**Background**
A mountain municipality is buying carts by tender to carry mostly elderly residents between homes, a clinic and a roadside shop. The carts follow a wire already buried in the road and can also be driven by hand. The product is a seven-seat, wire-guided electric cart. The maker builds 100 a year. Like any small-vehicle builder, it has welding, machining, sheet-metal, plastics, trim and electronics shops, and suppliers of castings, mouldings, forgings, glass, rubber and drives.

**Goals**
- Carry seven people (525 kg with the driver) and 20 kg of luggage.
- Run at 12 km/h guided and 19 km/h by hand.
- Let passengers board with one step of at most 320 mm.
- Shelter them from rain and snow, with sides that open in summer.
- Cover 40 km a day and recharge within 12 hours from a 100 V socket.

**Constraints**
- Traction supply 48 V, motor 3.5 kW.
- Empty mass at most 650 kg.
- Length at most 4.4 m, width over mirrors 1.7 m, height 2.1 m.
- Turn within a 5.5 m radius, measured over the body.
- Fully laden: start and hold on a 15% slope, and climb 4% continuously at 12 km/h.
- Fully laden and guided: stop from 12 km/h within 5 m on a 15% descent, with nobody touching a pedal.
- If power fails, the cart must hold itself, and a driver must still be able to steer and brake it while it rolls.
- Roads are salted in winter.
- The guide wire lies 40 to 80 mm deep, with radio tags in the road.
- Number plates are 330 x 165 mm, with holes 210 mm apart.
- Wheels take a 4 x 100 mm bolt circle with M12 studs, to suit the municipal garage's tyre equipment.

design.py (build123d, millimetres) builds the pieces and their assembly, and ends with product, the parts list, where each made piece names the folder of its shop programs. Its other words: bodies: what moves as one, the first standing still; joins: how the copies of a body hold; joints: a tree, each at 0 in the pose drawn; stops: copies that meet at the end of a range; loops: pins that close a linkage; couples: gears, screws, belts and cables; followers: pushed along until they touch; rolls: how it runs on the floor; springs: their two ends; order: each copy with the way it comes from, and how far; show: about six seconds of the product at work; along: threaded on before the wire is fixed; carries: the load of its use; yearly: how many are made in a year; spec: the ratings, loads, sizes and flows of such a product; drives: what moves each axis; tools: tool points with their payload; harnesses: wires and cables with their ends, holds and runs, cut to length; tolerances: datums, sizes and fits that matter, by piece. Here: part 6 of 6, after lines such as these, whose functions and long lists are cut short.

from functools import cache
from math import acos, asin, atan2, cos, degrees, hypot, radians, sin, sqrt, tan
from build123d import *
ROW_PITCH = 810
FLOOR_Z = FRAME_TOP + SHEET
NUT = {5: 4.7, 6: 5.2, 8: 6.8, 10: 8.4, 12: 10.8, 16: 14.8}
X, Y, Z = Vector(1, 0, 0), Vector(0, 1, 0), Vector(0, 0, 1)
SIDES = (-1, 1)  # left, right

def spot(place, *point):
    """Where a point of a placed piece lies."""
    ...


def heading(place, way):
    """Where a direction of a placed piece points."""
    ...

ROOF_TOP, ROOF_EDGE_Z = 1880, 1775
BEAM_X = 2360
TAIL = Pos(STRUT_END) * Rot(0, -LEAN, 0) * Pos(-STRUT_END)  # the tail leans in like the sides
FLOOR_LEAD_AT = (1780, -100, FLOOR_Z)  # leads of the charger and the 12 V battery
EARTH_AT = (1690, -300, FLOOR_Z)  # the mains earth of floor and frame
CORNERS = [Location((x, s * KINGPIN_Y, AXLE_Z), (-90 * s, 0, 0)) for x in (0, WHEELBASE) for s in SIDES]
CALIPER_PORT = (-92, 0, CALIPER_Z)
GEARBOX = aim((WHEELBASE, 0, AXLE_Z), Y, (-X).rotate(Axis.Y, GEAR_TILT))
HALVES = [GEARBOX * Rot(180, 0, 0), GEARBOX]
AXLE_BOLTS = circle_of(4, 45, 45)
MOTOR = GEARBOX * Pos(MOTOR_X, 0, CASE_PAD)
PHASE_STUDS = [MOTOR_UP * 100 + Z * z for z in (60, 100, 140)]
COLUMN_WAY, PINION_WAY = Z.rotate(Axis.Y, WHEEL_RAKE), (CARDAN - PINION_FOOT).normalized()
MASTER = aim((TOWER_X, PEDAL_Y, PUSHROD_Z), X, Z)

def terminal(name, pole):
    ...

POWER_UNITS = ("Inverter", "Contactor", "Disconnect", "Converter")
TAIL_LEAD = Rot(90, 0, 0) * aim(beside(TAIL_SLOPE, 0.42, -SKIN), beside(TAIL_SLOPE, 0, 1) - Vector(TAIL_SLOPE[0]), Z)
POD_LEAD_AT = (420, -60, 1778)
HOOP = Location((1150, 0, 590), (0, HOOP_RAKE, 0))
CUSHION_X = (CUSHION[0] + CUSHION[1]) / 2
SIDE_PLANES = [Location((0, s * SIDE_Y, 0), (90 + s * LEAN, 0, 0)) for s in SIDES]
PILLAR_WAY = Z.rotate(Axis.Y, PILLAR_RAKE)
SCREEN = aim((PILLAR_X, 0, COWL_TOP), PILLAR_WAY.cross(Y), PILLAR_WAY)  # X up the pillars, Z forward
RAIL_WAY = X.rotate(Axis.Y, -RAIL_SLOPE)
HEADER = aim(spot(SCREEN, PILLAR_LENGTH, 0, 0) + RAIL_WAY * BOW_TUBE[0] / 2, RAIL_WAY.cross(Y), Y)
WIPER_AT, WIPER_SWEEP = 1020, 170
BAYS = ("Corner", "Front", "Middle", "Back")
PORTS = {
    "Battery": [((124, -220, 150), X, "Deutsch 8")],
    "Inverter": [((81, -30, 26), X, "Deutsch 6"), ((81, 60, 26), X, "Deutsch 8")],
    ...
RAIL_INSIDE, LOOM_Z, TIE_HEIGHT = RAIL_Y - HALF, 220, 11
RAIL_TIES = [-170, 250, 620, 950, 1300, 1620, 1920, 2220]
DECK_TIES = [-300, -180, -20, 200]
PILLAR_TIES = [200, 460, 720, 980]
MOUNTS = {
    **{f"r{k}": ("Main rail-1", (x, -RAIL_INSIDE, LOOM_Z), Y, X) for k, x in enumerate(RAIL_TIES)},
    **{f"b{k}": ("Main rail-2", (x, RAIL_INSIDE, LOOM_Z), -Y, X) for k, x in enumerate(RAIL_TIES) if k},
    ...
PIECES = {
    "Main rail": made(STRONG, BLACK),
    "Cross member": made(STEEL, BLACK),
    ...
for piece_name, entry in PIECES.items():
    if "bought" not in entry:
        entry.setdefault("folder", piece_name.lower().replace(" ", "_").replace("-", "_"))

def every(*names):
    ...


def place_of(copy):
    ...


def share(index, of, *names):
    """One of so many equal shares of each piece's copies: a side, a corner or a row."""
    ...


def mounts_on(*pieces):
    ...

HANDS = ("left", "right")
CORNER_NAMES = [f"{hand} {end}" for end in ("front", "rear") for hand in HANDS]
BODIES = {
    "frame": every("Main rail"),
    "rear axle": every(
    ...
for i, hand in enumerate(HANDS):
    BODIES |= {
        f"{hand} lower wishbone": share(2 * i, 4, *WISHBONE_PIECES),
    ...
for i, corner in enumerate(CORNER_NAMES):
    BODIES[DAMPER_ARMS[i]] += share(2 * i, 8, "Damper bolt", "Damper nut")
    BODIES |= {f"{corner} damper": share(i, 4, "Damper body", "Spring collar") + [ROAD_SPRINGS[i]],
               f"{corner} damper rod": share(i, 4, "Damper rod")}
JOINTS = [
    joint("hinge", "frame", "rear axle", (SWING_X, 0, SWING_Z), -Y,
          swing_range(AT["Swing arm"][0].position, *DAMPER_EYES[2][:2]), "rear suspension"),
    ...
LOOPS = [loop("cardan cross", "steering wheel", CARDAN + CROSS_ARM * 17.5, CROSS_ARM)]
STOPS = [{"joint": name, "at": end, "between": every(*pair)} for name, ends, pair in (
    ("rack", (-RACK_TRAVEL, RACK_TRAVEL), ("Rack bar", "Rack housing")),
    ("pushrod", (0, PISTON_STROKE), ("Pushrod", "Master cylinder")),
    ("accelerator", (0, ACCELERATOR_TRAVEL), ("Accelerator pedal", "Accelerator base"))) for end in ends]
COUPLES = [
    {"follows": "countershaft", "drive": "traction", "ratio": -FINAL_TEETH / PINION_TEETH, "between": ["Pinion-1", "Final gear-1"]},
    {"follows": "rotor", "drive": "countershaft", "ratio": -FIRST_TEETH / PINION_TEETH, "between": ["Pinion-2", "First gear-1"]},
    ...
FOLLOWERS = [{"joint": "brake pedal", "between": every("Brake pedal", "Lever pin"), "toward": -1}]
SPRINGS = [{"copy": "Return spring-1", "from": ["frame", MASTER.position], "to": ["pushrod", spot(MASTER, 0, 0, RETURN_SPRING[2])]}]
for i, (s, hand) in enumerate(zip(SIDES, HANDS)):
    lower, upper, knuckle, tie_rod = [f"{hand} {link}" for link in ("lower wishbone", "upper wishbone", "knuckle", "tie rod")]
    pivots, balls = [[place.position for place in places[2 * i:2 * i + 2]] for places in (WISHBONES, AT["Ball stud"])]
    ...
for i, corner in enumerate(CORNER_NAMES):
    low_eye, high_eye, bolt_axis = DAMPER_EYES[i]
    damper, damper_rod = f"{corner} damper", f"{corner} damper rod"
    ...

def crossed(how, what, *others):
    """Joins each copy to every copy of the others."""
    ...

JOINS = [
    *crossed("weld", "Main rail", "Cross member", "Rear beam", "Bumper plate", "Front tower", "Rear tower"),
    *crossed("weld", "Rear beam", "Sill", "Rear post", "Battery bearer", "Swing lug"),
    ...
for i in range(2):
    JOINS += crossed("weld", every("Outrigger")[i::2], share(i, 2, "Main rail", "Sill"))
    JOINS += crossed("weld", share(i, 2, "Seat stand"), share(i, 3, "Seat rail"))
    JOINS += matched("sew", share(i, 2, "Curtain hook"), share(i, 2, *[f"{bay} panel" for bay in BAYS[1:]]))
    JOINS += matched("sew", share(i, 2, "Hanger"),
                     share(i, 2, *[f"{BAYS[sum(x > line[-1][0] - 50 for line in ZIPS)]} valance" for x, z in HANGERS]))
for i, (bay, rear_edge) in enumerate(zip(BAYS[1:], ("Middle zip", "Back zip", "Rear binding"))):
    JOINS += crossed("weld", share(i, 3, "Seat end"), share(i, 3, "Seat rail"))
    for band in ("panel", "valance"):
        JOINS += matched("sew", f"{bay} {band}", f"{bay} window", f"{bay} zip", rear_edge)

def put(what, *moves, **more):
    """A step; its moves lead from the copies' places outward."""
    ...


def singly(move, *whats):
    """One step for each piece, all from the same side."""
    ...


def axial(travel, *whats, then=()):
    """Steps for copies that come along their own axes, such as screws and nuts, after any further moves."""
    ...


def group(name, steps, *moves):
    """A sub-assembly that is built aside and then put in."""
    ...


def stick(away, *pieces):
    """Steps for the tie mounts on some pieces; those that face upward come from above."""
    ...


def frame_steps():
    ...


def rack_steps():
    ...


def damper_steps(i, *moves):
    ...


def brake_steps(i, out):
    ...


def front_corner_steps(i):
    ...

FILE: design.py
def transaxle_steps():
    bearings = lambda kind, i: share(i, 2, f"{kind} bearing inner", f"{kind} bearing outer")
    counter = put("Countershaft") + axial(30, "Counter key") + put("Pinion-1", Y * -80) + put("First gear", Y * 80)
    differential = put(every("Differential carrier", "Side gear")) + put("Final gear", Y * 120) + axial(60, "Final gear bolt")
    for i, s in enumerate(SIDES):
        counter += singly(Y * 50 * s, share(i, 2, "Gear spacer"), bearings("Counter", i))
        differential += put(bearings("Carrier", i), Y * 40 * s)
    motor = (put(every("Motor stator", "Motor rotor")) + singly(Y * -50, "Pinion-2", "Pinion washer", "Pinion bolt")
             + axial(90, every("Holding brake", "Holding brake rotor"), "Holding brake screw"))
    gears = differential + group("countershaft", counter, heading(GEARBOX, X) * 120)
    steps = (put("Right case") + put("Case dowel", Y * -30) + group("motor", motor, Y * 100) + axial(100, "Motor screw")
             + group("gears", gears, Y * -120) + put("Left case", Y * -100)
             + axial(60, "Case screw", "Plug seal", "Breather", "Oil plug"))
    for i, s in enumerate(SIDES):
        own, out = lambda *names: share(i, 2, *names), Y * s
        axle = (put(own("Axle flange")) + singly(out * 40, *own("Axle tube", "Axle end")) + put(own("Axle saddle"), Z * -60)
                + put(own("Oil seal"), out * -30))
        shaft = put(own("Half shaft")) + singly(out * 130, bearings("Rear", i)) + axial(20, own("Hub key"))
        hub = put(own("Rear hub")) + put(share(2 + i, 4, "Wheel stud"), out * -130)
        steps += group(f"{HANDS[i]} axle tube", axle, out * 40)
        for bolt, hole in zip(own("Axle flange bolt"), AXLE_BOLTS):
            steps += axial(40, bolt, then=[heading(HALVES[i], hole) * 5])
        steps += (group(f"{HANDS[i]} half shaft", shaft, out * 500) + axial(110, own("Caliper plate"), own("Retainer screw"))
                  + group(f"{HANDS[i]} rear hub", hub, out * 100) + axial(70, *own("Hub washer", "Hub bolt"))
                  + brake_steps(2 + i, out))
    return steps


def rear_axle_steps():
    steps = (put("Swing brace") + singly(Z * 100, "Swing arm", share(0, 2, "Rear damper lug")) + axial(70, "Swing sleeve")
             + axial(-40, "Swing bush") + axial(70, "Swing spacer") + stick(Z * 100, "Swing arm", "Swing brace")
             + group("transaxle", transaxle_steps(), Z * 200)
             + put("U-bolt", Z * 200) + singly(Z * -50, "Clamp plate", "U-bolt nut"))
    return (group("rear axle", steps, Z * -30, X * 30, Z * -450) + axial(100, "Swing bolt") + axial(30, "Swing nut")
            + damper_steps(2, X * 70, Y * -250) + damper_steps(3, X * 70, Y * 250))


def control_steps():
    rearward = [X * 400]
    cylinder = put(every("Master cylinder", "Pushrod")) + axial(60, "Return spring", "Clevis")
    pedal = (put("Brake pedal") + axial(60, "Pedal sleeve", "Pedal plate", "Pedal rubber") + axial(-40, "Pedal bush")
             + axial(70, "Pedal spacer"))
    lower = (put(every("Yoke", "Cardan cross")) + put("Lower shaft", PINION_WAY * -50) + axial(30, "Shaft pin-2"))
    column = (put("Column foot") + singly(Z * 60, "Column post", "Column jacket")
              + put(share(0, 2, "Column bearing inner", "Column bearing outer"), COLUMN_WAY * -20)
              + put(share(1, 2, "Column bearing inner", "Column bearing outer"), COLUMN_WAY * 20)
              + put("Column shaft", COLUMN_WAY * 450))
    return (group("master cylinder", cylinder, X * -90, Z * 90, X * 40, Z * 250) + axial(30, "Cylinder bolt")
            + group("brake pedal", pedal, X * 10, Z * -10, X * 200) + axial(-40, "Clevis pin", then=rearward)
            + axial(160, "Pedal bolt", then=rearward) + axial(25, "Pedal nut", then=rearward)
            + put(every("Brake servo", "Brake servo shaft"), Y * 40, Z * -20, X * 300)
            + axial(20, "Brake servo screw") + put("Brake lever", Y * -14, X * 300) + put("Lever pin", Y * 100, *rearward)
            + group("lever bolt", put("Servo washer-2") + axial(20, "Servo bolt-2"), Y * -9.5, *rearward)
            + put(every("Accelerator base", "Accelerator pedal"), X * 200) + axial(30, "Accelerator bolt")
            + group("lower shaft", lower, PINION_WAY * 70, X * 30 + Y * 15, PINION_WAY * 250)
            + axial(-30, "Shaft pin-3", then=[Z * 400])
            + group("column", column, COLUMN_WAY * 120) + axial(-30, "Shaft pin-1") + axial(80, "Column bolt")
            + axial(25, "Column nut", then=rearward))


def electric_steps():
    controller = put("Controller box") + axial(40, "Controller board", "Board screw", "Controller lid", "Lid screw")
    coils = put("Sensor bar") + axial(90, "Guide coil", "Coil screw")
    return (singly(Z * 400, "Battery", "Battery bolt") + axial(25, "Battery nut")
            + singly(Z * 250, *POWER_UNITS, "Power unit screw")
            + group("controller", controller, X * -200) + axial(30, "Controller screw", "Horn", "Horn nut")
            + group("sensor bar", coils, Z * -60) + axial(120, "Sensor bar bolt") + axial(30, "Sensor bar nut"))


def floor_steps():
    return (put("Floor", Z * 10, Y * -1300) + put("Floor mat", Z * 20, Y * -1300)
            + put("Tag antenna", Z * -100) + axial(30, "Antenna screw", "Antenna nut")
            + put("Front liner", Z * 8, X * 600, Z * 500) + axial(30, "Liner screw")
            + put("Left step", Y * -150) + put("Right step", Y * 150) + axial(30, "Floor screw"))


def pedestal_steps():
    return (singly(Z * 400, "Front pedestal", "Middle pedestal", "Charger", "Auxiliary battery", "Charger screw")
            + axial(30, "Charging inlet", "Inlet nut", "Grommet", "Earth stud", "Earth nut", "Earth lock nut"))


def body_steps():
    cowl = (put("Cowl") + singly(X * -250, "Left bezel", "Right bezel", "Headlamp", "Front turn lamp")
            + axial(30, "Front lamp nut"))
    dash = put("Dash") + axial(50, "Stop button", "Key switch", "Mode panel") + axial(40, "Dash nut", then=[Z * -250])
    front, rear = [put(name) + axial(30, share(i, 2, "Rivet nut")) for i, name in enumerate(("Front bumper", "Rear bumper"))]
    return (group("front bumper", front, X * -150) + axial(30, "Front bumper screw") + put("Plate holder", X * -120)
            + axial(30, "Holder screw") + group("cowl", cowl, Z * 450) + axial(30, "Cowl screw")
            + group("dash", dash, COLUMN_WAY * 700) + axial(30, "Dash screw") + axial(60, "Steering wheel", "Steering wheel pin")
            + put("Rear body", Z * 450) + group("rear bumper", rear, X * 60) + put("Mud flap", heading(TAIL, Z) * -60)
            + axial(30, "Rear bumper screw", "Flap screw", "Flap nut", "Number plate", "Front plate screw", "Rear plate screw",
                    "Tail grommet"))


def seat_steps(row):
    own = lambda *names: share(row, 3, *names)
    up, forward = heading(HOOP, Z), heading(HOOP, -X)
    steps = put(own("Seat rail")) + singly(Z * 100, own("Seat end"), own("Seat peg"), own("Back post"))
    if row < 2:
        steps += put(share(row, 2, "Seat stand"), Z * -60) + put(share(row, 2, "Stand brace"), X * -60)
        steps += put(f"Seat hoop-{row + 1}", up * 500)
        # the grip is slit along its underside and goes on after welding and coating
        steps += put(f"Hand grip-{row + 1}", along=f"Seat hoop-{row + 1}")
        backs = [share(row, 2, "Back board"), share(row, 2, "Backrest")]
    else:
        steps += put("Seat sleeve", Z * 100) + put("Rear hoop", up * 500)
        backs = ["Bench back board", "Bench backrest"]
    steps += singly(forward * 100, own("Back strap"), *backs) + axial(30, own("Backrest screw"), own("Hip spacer"))
    for s, rail in zip(SIDES, own("Hip rail")):
        steps += put(rail, Y * 60 * s)
    steps += axial(80, own("Hip screw"), own("Hip top screw")) + axial(25, own("Hip nut"))
    steps += stick(Z * -350, "Seat stand") * (row == 1)
    cushion = put(own("Seat board")) + put(own("Cushion"), Z * 50)
    steps = group(f"seat {row + 1}", steps, Z * 700) + axial(130, own("Seat bolt"), then=[X * 40, Z * 600] * (row < 2))
    for i, s in enumerate(SIDES):
        steps += axial(120, own("Seat nut")[i::2], then=[Y * 80 * s, Z * -350] * (row == 2))
    return steps + group(f"cushion {row + 1}", cushion, Z * 550)


def canopy_steps():
    forward = heading(SCREEN, Z)
    screen = put("Screen bar") + put("Lower pane", PILLAR_WAY * -40) + put("Upper pane", PILLAR_WAY * 40)
    for i, s in enumerate(SIDES):
        screen += put(f"End seal-{i + 1}", PILLAR_WAY * 40 * s) + put(f"Side seal-{i + 1}", Y * 40 * s)
    studs, nuts = every("Roof stud"), every("Roof nut")  # the last two lean: they stand in their bow before the roof is laid on
    frame = (put("Roof rail") + put("Roof bow", Z * 60) + axial(60, "Front bow")
             + put("Rear pillar", Z * -100) + put("Rear foot", Z * -40)
             + put("Carrier tube", X * 60) + put("Header", RAIL_WAY * -60) + put("Front pillar", PILLAR_WAY * -60)
             + put("Front foot", Z * -40) + put("Left pillar cover", Y * -80) + put("Right pillar cover", Y * 80)
             + put(every("Wiper motor", "Wiper spindle"), heading(HEADER, Z) * -100) + axial(50, "Wiper bolt")
             + axial(60, studs[-2:]) + axial(30, nuts[-2:]) + stick(Z * -1100, "Front pillar", "Header"))
    pod = put("Camera pod") + axial(30, "Camera", "Camera nut")
    roof = put("Front roof") + put("Rear roof", X * 50) + put(studs[:-2], Z * -250) + group("camera pod", pod, Z * 200)
    basket = (put("Tail box") + singly(Z * 300, "Basket rib", "Basket runner", *every("Basket rim"), "Basket guard")
              + axial(30, "Tail lamp", "Rear turn lamp", mounts_on("Tail box"), "Rear lamp nut"))
    steps = group("canopy", frame, Z * 600)
    for i, s in enumerate(SIDES):
        steps += (axial(110, share(i, 2, "Pillar bolt"), then=[X * 400 * s])
                  + axial(30, share(i, 2, "Pillar nut"), then=[X * 40 * s, Z * -550]))
    return (steps + group("windshield", screen + put("Screen clamp", forward * 40), forward * 100) + put("Wiper arm", forward * 50)
            + group("basket", basket, X * 400) + axial(40, "Tail box screw") + curtain_steps(0) + curtain_steps(1)
            + group("roof", roof, Z * 250) + axial(30, nuts[:-2], then=[Z * -80, X * 2500]))


def curtain_steps(i):
    own = lambda *names: share(i, 2, *names)
    out = heading(SIDE_PLANES[i], Z) * -SIDES[i]
    layers = ([f"{bay} window" for bay in BAYS[::-1]] + ["Quarter window", "Quarter skirt", "Quarter valance"]
              + [f"{bay} valance" for bay in BAYS] + [f"{bay} {band}" for band in ("panel", "zip") for bay in BAYS[1:]]
              + ["Quarter binding", "Rear binding", "Corner flap", "Hanger", "Curtain hook"])
    steps = put(own(layers[0])) + singly(out * 80, *[own(name) for name in layers[1:]])
    return (put(own("Curtain track"), out * 200) + group(f"{HANDS[i]} curtain", steps, out * 200)
            + axial(20, own("Hanger screw")) + axial(100, own("Side indicator"), own("Mirror")))


def wheel_steps(i):
    own, out = lambda *names: share(i, 4, *names), heading(CORNERS[i], Z)
    steps = put(own("Wheel")) + axial(40, own("Valve")) + put(own("Tyre"), out * 160)
    return group(f"{CORNER_NAMES[i]} wheel", steps, out * 250) + axial(70, own("Wheel nut"), own("Centre cap"))


JOINS += [join for row in range(3) for join in crossed("rests", share(row, 3, "Seat rail"), share(row, 3, "Seat board"))]
ORDER = (frame_steps() + rack_steps() + front_corner_steps(0) + front_corner_steps(1) + rear_axle_steps() + floor_steps()
         + control_steps() + electric_steps() + axial(20, "Terminal nut", "Phase nut") + pedestal_steps() + body_steps()
         + [step for row in range(3) for step in seat_steps(row)] + canopy_steps()
         + group("rear curtain", put("Rear curtain") + put("Rear window", X * 20), X * 400) + axial(30, "Rear curtain screw")
         + [step for i in range(4) for step in wheel_steps(i)])

# ---------------------------------------------------------------- wiring
# 48 V, 200 A fuse: battery, disconnect, contactor, inverter, motor; 25 mm2 for 70 A, 250 A for seconds.
# 48 V, 10 A taps: the disconnect feeds the converter and the inverter's logic, the contactor each servo by its own.
# 24 V, 3 A: the inverter drives the contactor's coil and the holding brake, and reads the motor's encoder and thermistor.
# 12 V, 10 A: the converter and the small battery feed the controller; the key turns on five branches, each with a 3 A fuse:
# headlamps; indicators and horn; wiper; clutch, panel and camera; tail lamps and tag reader.
# The stop button opens ENABLE, and so does the charger while it is on the mains: the contactor drops and the holding brake sets.
# The wiper's third lead runs it on to its parking place.
def plug(copy, number=0, **more):
    mouth, way, kind = PORTS[copy.rsplit("-", 1)[0]][number]
    return {"on": copy, "by": kind, "at": spot(place_of(copy), mouth), "out": heading(place_of(copy), way), **more}


def board_plug(reference):
    return {"board": "Controller board-1", "ref": reference}


def lug(unit, pole, out):
    return {"on": f"{unit}-1", "by": "ring M8", "at": terminal(unit, pole), "out": out, "row": Z}


def tied(harness):
    """The harness with a cable tie at each mount that its runs pass."""
    stops = [stop for run in harness["runs"] for stop in (run["via"] if isinstance(run, dict) else run) if isinstance(stop, str)]
    ties = {name: {"tie": copy, "at": spot(place_of(copy), 0, 0, TIE_HEIGHT), "along": mount[3],
                   **({"after": "Rear lamp nut-1"} if mount[0] == "Tail box-1" else {})}
            for copy, (name, mount) in zip(every("Tie mount"), MOUNTS.items()) if name in stops}
    return {**harness, "holds": ties | harness.get("holds", {})}


def hose(name, corners, runs):
    """Brake hoses from the master cylinder to some corners' calipers."""
    ends = {}
    for k in corners:
        ends[f"port{k}"] = {"on": "Master cylinder-1", "by": "fitting", "at": spot(MASTER, 0, -16, 25 * k - 130), "out": Y}
        ends[f"caliper{k}"] = {"on": f"Caliper-{k}", "by": "fitting", "at": spot(CORNERS[k - 1], CALIPER_PORT),
                               "out": heading(CORNERS[k - 1], -Z)}
    return {"name": name, "after": "Cylinder bolt-1", "ends": ends, "runs": runs,
            "cables": [{"kind": "braided PTFE hose 6x3", "d": 6, "from": f"port{k}", "to": f"caliper{k}"} for k in corners]}


def chain(net, wire, amps, pins):
    """Wires of one net from pin to pin."""
    pins = pins.split()
    return [[net, a, b, wire, amps] for a, b in zip(pins, pins[1:])]


def can_bus(*nodes):
    """The twisted pair from node to node; each is (end, pin of CANH, pin of CANL)."""
    return [{"kind": "2x0.35 twisted pair cable", "d": 3.4, "from": a[0], "to": b[0],
             "cores": [["CANH", str(a[1]), str(b[1]), "yellow", 0.05], ["CANL", str(a[2]), str(b[2]), "green", 0.05]]}
            for a, b in zip(nodes, nodes[1:])]


def spans(stations):
    """Free lengths between ties in a straight row."""
    return [b - a + 6 for a, b in zip(stations, stations[1:])]


def taped(*runs):
    return [{"via": run, "cover": "tape"} for run in runs]


def power_cable(net, start, end, *way):
    return {"name": f"Cable {net}", "after": "Power unit screw-1", "ends": {"a": start, "b": end}, "runs": [["a", *way, "b"]],
            "wires": [[net, "a.1", "b.1", "25 mm2 orange flex", 70]]}


COIL_DROP = (-140, 20, 230)  # clear of the front tower's lower edge
HARNESSES = [
    power_cable("B+", lug("Battery", "plus", X), lug("Disconnect", "in", -X), 300, (2800, -286, 556)),
    power_cable("FUSED", lug("Disconnect", "out", Y), lug("Contactor", "in", -Y), 88),
    power_cable("LINK", lug("Contactor", "out", Y), lug("Inverter", "plus", -Y), 84),
    power_cable("B-", lug("Battery", "minus", X), lug("Inverter", "minus", -X), 280, (2780, 20, 550)),
    *[power_cable(phase, lug("Inverter", phase, -X),
                  {"on": "Motor stator-1", "by": "ring M8", "at": spot(MOTOR, stud), "out": X, "row": Z}, 165)
      for phase, stud in zip("UVW", PHASE_STUDS)],
    {"name": "Mains lead", "after": "Seat bolt-5",
     "ends": {"inlet": plug("Charging inlet-1"), "charger": plug("Charger-1", 1),
              "earth": {"on": "Earth stud-1", "by": "ring M6", "at": Vector(EARTH_AT) + Z * NUT[6], "out": -Y, "row": Z}},
     "runs": [["inlet", 450, (1690, -330, 420), (1690, -170, 480), "charger"], ["inlet", 200, (1690, -400, 335), "earth"]],
     "wires": [["PE", "inlet.3", "earth.1", "1.5 mm2 green-yellow"]],
     "cables": [{"kind": "3x1.5 rubber cable", "d": 8, "from": "inlet", "to": "charger",
                 "cores": [["L", "1", "1", "brown", 7], ["N", "2", "2", "blue", 7], ["PE", "3", "3", "green-yellow", 0]]}]},
    {"name": "Motor loom", "after": "Power unit screw-1",
     "ends": {"inverter": plug("Inverter-1", 1), "encoder": plug("Motor stator-1"), "brake": plug("Holding brake-1")},
     "runs": taped(["inverter", 160, (3105, 200, 535), "tray"], ["tray", 240, (2970, 265, 430), "encoder"],
                   ["tray", 270, (2975, 310, 430), "brake"]),
     "wires": [[net, f"inverter.{k}", f"encoder.{k}", f"0.5 mm2 {colour} flex", 0.1] for k, (net, colour) in enumerate(
         (("ENC_5V", "red"), ("ENC_0V", "black"), ("ENC_A", "white"), ("ENC_B", "blue"), ("NTC", "grey"),
          ("NTC_0V", "green")), 1)]
     + chain("HOLD+", "0.5 mm2 brown flex", 2.1, "inverter.7 brake.1") + chain("HOLD-", "0.5 mm2 violet flex", 2.1, "inverter.8 brake.2")},
    {"name": "Coil leads", "after": "Sensor bar nut-1",
     "ends": {"controller": board_plug("J2"), **{k: plug(coil, keyed="by length") for k, coil in zip("ABC", every("Guide coil"))}},
     "runs": [["controller", 280, (-215, -20, 420), "bar"], ["bar", 305, COIL_DROP, (-195, -105, 135), "A"],
              ["bar", 255, COIL_DROP, (-195, -30, 145), "B"], ["bar", 345, COIL_DROP, (-185, 110, 140), "C"]],
     "cables": [{"kind": "2x0.25 screened cable", "d": 3.2, "from": "controller", "to": k,
                 "cores": [[f"COIL_{k}", str(pin), "1", "white", 0.01], ["MID", str(pin + 3), "3", "brown", 0.01]]}
                for pin, k in enumerate("ABC", 1)]},
    {"name": "Front lamp loom",
     "ends": {"controller": board_plug("J4"), "horn": plug("Horn-1"),
              **{f"{end}{k}": plug(f"{name}-{k}", keyed="by length") for k in (1, 2)
                 for end, name in (("head", "Headlamp"), ("turn", "Front turn lamp"), ("side", "Side indicator"))}},
     "runs": taped(["controller", 240, (-195, -40, 610), "c2"], ["c2", 385, (-215, -75, 600), (-190, -80, 450), "horn"],
                   ["c2", 135, "c1"], ["c1", 200, "c0"], ["c2", 515, "c3"], ["c3", 200, "c4"],
                   *[run for k, s, inner, outer in ((1, -1, "c1", "c0"), (2, 1, "c3", "c4")) for run in (
                       [inner, 205, f"head{k}"], [outer, 120, f"turn{k}"],
                       [outer, 450, (-150, s * 475, 635), (-60, s * 470, 640), (130, s * 490, 690), f"side{k}"])]),
     "wires": chain("LIGHT", "0.5 mm2 blue", 2, "head1.1 controller.1 head2.1")
     + chain("LEFT", "0.35 mm2 brown", 0.5, "controller.2 turn1.1") + chain("LEFT", "AWG24 brown", 0.2, "turn1.1 side1.1")
     + chain("RIGHT", "0.35 mm2 green", 0.5, "controller.3 turn2.1") + chain("RIGHT", "AWG24 green", 0.2, "turn2.1 side2.1")
     + chain("HORN", "0.5 mm2 violet", 1.5, "controller.4 horn.1") + chain("SIGNAL+", "0.5 mm2 red", 1.5, "controller.8 horn.2")
     + chain("LAMP+", "0.5 mm2 red", 1, "head1.2 controller.5 head2.2")
     + [wire for k in (1, 2) for wire in chain("SIGNAL+", "0.35 mm2 red", 0.5, f"controller.{5 + k} turn{k}.2")
        + chain("SIGNAL+", "AWG24 red", 0.2, f"turn{k}.2 side{k}.2")]},
    {"name": "Cab loom",
     "ends": {"controller": board_plug("J3"), "clutch": plug("Clutch coil-1", keyed="by length"), "switch": plug("Master cylinder-1"),
              "pedal": plug("Accelerator base-1"), "stop": plug("Stop button-1"), "key": plug("Key switch-1"),
              "panel": plug("Mode panel-1"), "wiper": plug("Wiper motor-1"), "camera": plug("Camera-1")},
     "runs": taped(["controller", 305, (-195, 90, 525), (-112, 160, 510), "front"], ["front", 270, (0, 45, 590), "rear"],
                   ["front", 215, (-85, -50, 540), "switch"], ["front", 350, (-80, -80, 470), (-20, -155, 440), "clutch"],
                   ["rear", 145, (112, 135, 555), (145, 135, 525), "pedal"], ["rear", 260, (112, 150, 560), (160, 215, 555), "beam"],
                   ["beam", 195, (195, 160, 715), "panel"], ["beam", 215, (210, 180, 700), "dash"], ["dash", 170, (190, -15, 700), "stop"],
                   ["dash", 240, (190, -95, 700), "key"], ["beam", 228, (160, 220, 710), (110, 238, 690), "bridge"],
                   ["bridge", 485, (-20, 400, 690), (-70, 520, 713), (-68, 545, 770), "p0"],
                   *[[f"p{k}", span, f"p{k + 1}"] for k, span in enumerate(spans(PILLAR_TIES))],
                   ["p3", 225, (365, 535, 1635), (395, 490, 1675), "h0"], ["h0", 300, "h1"],
                   ["h1", 375, (410, 0, 1685), (390, -130, 1650), "wiper"],
                   ["h1", 505, (420, -30, 1710), POD_LEAD_AT, (380, -40, 1808), "camera"]),
     "wires": chain("KEY", "0.5 mm2 white", 0.01, "controller.1 key.1") + chain("GND", "0.5 mm2 black", 2.1, "controller.9 key.2 wiper.3")
     + chain("+5V", "0.35 mm2 orange", 0.02, "controller.2 pedal.1") + chain("PEDAL", "0.35 mm2 grey", 0.01, "controller.3 pedal.2")
     + chain("GND", "0.35 mm2 black", 0.02, "pedal.3 controller.10 switch.2") + chain("BRAKE", "0.35 mm2 blue", 0.01, "controller.4 switch.1")
     + chain("ENABLE", "AWG22 yellow", 0.1, "controller.5 stop.1") + chain("CAB+", "AWG22 red", 0.1, "controller.13 stop.2")
     + chain("CLUTCH", "0.5 mm2 brown", 1, "controller.7 clutch.1") + chain("CAB+", "0.5 mm2 red", 1, "controller.15 clutch.2")
     + chain("WIPER", "0.5 mm2 violet", 2.1, "controller.8 wiper.1") + chain("WIPER+", "0.5 mm2 red", 2.1, "controller.16 wiper.2")
     + chain("CAB+", "0.35 mm2 red", 0.5, "panel.1 controller.12 camera.1")
     + chain("GND", "0.35 mm2 black", 0.5, "panel.2 controller.11 camera.2"),
     "cables": can_bus(("controller", 6, 14), ("panel", 3, 4), ("camera", 3, 4))},
    {"name": "Main loom", "after": "Seat bolt-5",
     "ends": {"controller": board_plug("J1"), "steer": plug("Steering servo-1"), "brake": plug("Brake servo-1"),
              "tag": plug("Tag antenna-1"), "aux": plug("Auxiliary battery-1"), "charger": plug("Charger-1"), "bms": plug("Battery-1"),
              "fuse": plug("Disconnect-1"), "contactor": plug("Contactor-1"), "inverter": plug("Inverter-1"),
              "converter": plug("Converter-1"),
              **{f"{end}{k}": plug(f"{name}-{k}", after="Rear lamp nut-1") for k in (1, 2)
                 for end, name in (("tail", "Tail lamp"), ("turn", "Rear turn lamp"))}},
     "holds": {"pedestal": {"at": Vector(FLOOR_LEAD_AT) + Z * 110, "along": Z}},
     "runs": taped(["controller", 415, (-200, 20, 400), (-190, -70, 290), (-215, -150, 240), "r0"],
                   *[[f"r{k}", span, f"r{k + 1}"] for k, span in enumerate(spans(RAIL_TIES))],
                   ["r1", 240, "steer"], ["r1", 495, (170, -110, 215), (150, 120, 215), "right"],
                   ["right", 370, (-10, 165, 280), (20, 168, 450), "window"], ["window", 360, (220, 165, 510), (270, 155, 560), "brake"],
                   ["r3", 355, (800, -60, 215), "tag"], ["r5", 335, (1750, -115, 225), FLOOR_LEAD_AT, "pedestal"],
                   ["pedestal", 245, (1730, -10, 465), "charger"], ["pedestal", 385, (1780, 60, 540), "stand"],
                   ["stand", 300, (1650, 160, 520), (1665, 220, 495), "aux"],
                   ["r7", 315, (BEAM_X, -165, 182), "under"], ["under", 134, "bearer"], ["bearer", 265, (2720, -200, 350), "bms"],
                   ["bearer", 475, (2700, -250, 320), (2700, -340, 480), "rise"], ["rise", 340, (2980, -375, 590), "d0"],
                   *[[f"d{k}", span, f"d{k + 1}"] for k, span in enumerate(spans(DECK_TIES))],
                   ["d0", 195, "fuse"], ["d1", 185, "contactor"],
                   ["d2", 190, (3085, 55, 590), "inverter"], ["d3", 225, (3080, 310, 590), "converter"],
                   ["d1", 395, (3100, -80, 560), spot(TAIL_LEAD, 0, 0, -30), TAIL_LEAD.position, "tail"],
                   *[run for k, s in zip((1, 2), SIDES) for run in (
                       ["tail", 215, f"t{k}"], [f"t{k}", 190, (3185, s * 265, 650), f"tail{k}"],
                       [f"t{k}", 285, (3185, s * 360, 660), f"turn{k}"])]),
     "wires": chain("+12V", "AWG18 red", 4.5, "controller.1 aux.1 controller.7")
     + chain("GND", "AWG18 black", 4.5, "controller.2 aux.2 controller.8") + chain("GND", "0.5 mm2 black", 0.4, "aux.4 tag.2")
     + chain("+12V", "2 mm2 red", 10, "converter.3 aux.3") + chain("GND", "2 mm2 black", 10, "converter.4 aux.4")
     + chain("CHARGE+", "2 mm2 orange", 10, "charger.1 bms.3") + chain("CHARGE-", "2 mm2 blue", 10, "charger.2 bms.4")
     + chain("TAP", "1 mm2 orange", 3, "fuse.1 converter.1") + chain("B-", "1 mm2 blue", 3, "bms.6 converter.2")
     + chain("LOGIC", "1 mm2 orange", 1, "fuse.2 inverter.1") + chain("ENABLE", "0.5 mm2 yellow", 0.1, "controller.4 charger.3")
     + chain("DRIVE", "0.5 mm2 yellow", 0.1, "charger.4 inverter.2")
     + chain("COIL+", "0.5 mm2 white", 0.5, "inverter.5 contactor.1") + chain("COIL-", "0.5 mm2 grey", 0.5, "inverter.6 contactor.2")
     + chain("STEER+", "1 mm2 orange", 7, "contactor.3 steer.1") + chain("B-", "1 mm2 blue", 7, "bms.5 steer.2")
     + chain("BRAKE+", "1 mm2 orange", 7, "contactor.4 brake.1") + chain("B-", "1 mm2 blue", 7, "bms.7 brake.2")
     + chain("REAR+", "0.5 mm2 red", 1.2, "tag.1 controller.10 tail1.1 turn1.1 tail2.1 turn2.1")
     + chain("LIGHT", "0.5 mm2 blue", 0.2, "controller.5 tail1.2 tail2.2") + chain("STOP", "0.5 mm2 violet", 0.3, "controller.11 tail1.3 tail2.3")
     + chain("LEFT", "0.5 mm2 brown", 0.3, "controller.6 turn1.2") + chain("RIGHT", "0.5 mm2 green", 0.3, "controller.12 turn2.2"),
     "cables": can_bus(("controller", 3, 9), ("brake", 3, 4), ("steer", 3, 4), ("tag", 3, 4), ("bms", 1, 2), ("inverter", 3, 4))},
    hose("Left front hose", [1], [["port1", 430, (-50, -20, 480), (-75, -110, 320), "flex1"], ["flex1", 370, (-130, -330, 260), "caliper1"]]),
    hose("Right front hose", [2], [["port2", 265, (-40, 0, 470), "across"], ["across", 210, "flex2"], ["flex2", 370, (-130, 330, 260), "caliper2"]]),
    hose("Rear hoses", [3, 4], [
        ["port3", 200, "hoses"], ["port4", 195, "hoses"], ["hoses", 495, (40, 35, 320), (70, 50, 205), (170, 140, 195), "b1"],
        *[[f"b{k}", span, f"b{k + 1}"] for k, span in enumerate(spans(RAIL_TIES)) if k],
        ["b7", 430, (BEAM_X, 80, 185), "brace1"], ["b7", 330, (BEAM_X, 150, 185), "brace2"], ["brace1", 410, "arm1"], ["brace2", 370, "arm2"],
        *[[f"arm{k}", 255, (2830, s * 375, 245), f"caliper{k + 2}"] for k, s in zip((1, 2), SIDES)]]),
]

PASSENGER_KG, SEATS = 75, (2, 2, 3)


def plain(value):
    """The same data with lists for vectors and tuples."""
    if isinstance(value, dict):
        return {key: plain(item) for key, item in value.items()}
    if isinstance(value, (list, tuple, Vector)):
        return [plain(item) for item in value]
    return round(value, 6) if isinstance(value, float) else value


product = plain({
    "name": "Seven-seat wire-guided electric cart",
    "yearly": 100,
    "pieces": PIECES,
    "bodies": BODIES,
    "joins": JOINS,
    "joints": JOINTS,
    "loops": LOOPS,
    "stops": STOPS,
    "couples": COUPLES,
    "followers": FOLLOWERS,
    "springs": SPRINGS,
    "rolls": {"along": -X, "wheels": [[f"{corner} wheel", tyre] for corner, tyre in zip(CORNER_NAMES, every("Tyre"))],
              "driven_by": "left rear wheel"},
    "drives": [
        {"joint": "traction", "by": every("Motor stator", "Motor rotor"), "rated": 175, "peak": 640, "speed": 1160, "brake": True},
        {"joint": "steering", "by": every("Steering servo", "Steering servo shaft"), "rated": 29, "peak": 87, "speed": 450},
        {"joint": "braking", "by": every("Brake servo", "Brake servo shaft"), "rated": 15, "peak": 45, "speed": 200},
        {"joint": "wiper", "by": every("Wiper motor", "Wiper spindle"), "rated": 3, "peak": 12, "speed": 240},
    ],
    "tools": [{"on": "Floor-1", "at": (CUSHION_X + ROW_PITCH, 0, FLOOR_Z), "payload_kg": PASSENGER_KG * sum(SEATS)}],
    "carries": [{"on": [cushion], "newtons": round(9.81 * PASSENGER_KG * seats)} for cushion, seats in zip(every("Cushion"), SEATS)],
    "spec": {"grams": 550000, "size": [3960, None, ROOF_TOP], "volts": 48, "watts": 3500, "mates": [["Wheel-1", "PCD 100"]]},
    "tolerances": {"together": [["Left case", "Right case"]]},  # the dowel holes are finished through both halves
    "harnesses": [tied(harness) for harness in HARNESSES],
    "order": ORDER,
    "show": [
        {"move": {"traction": 110, "accelerator": 12, "steering": 300, "wiper": WIPER_SWEEP}, "seconds": 1.8},
        {"move": {"traction": 290, "steering": -300, "wiper": 0}, "seconds": 2.6},
        {"move": {"traction": 360, "accelerator": 0, "steering": 0, "braking": 20}, "seconds": 1.6},
    ],
})
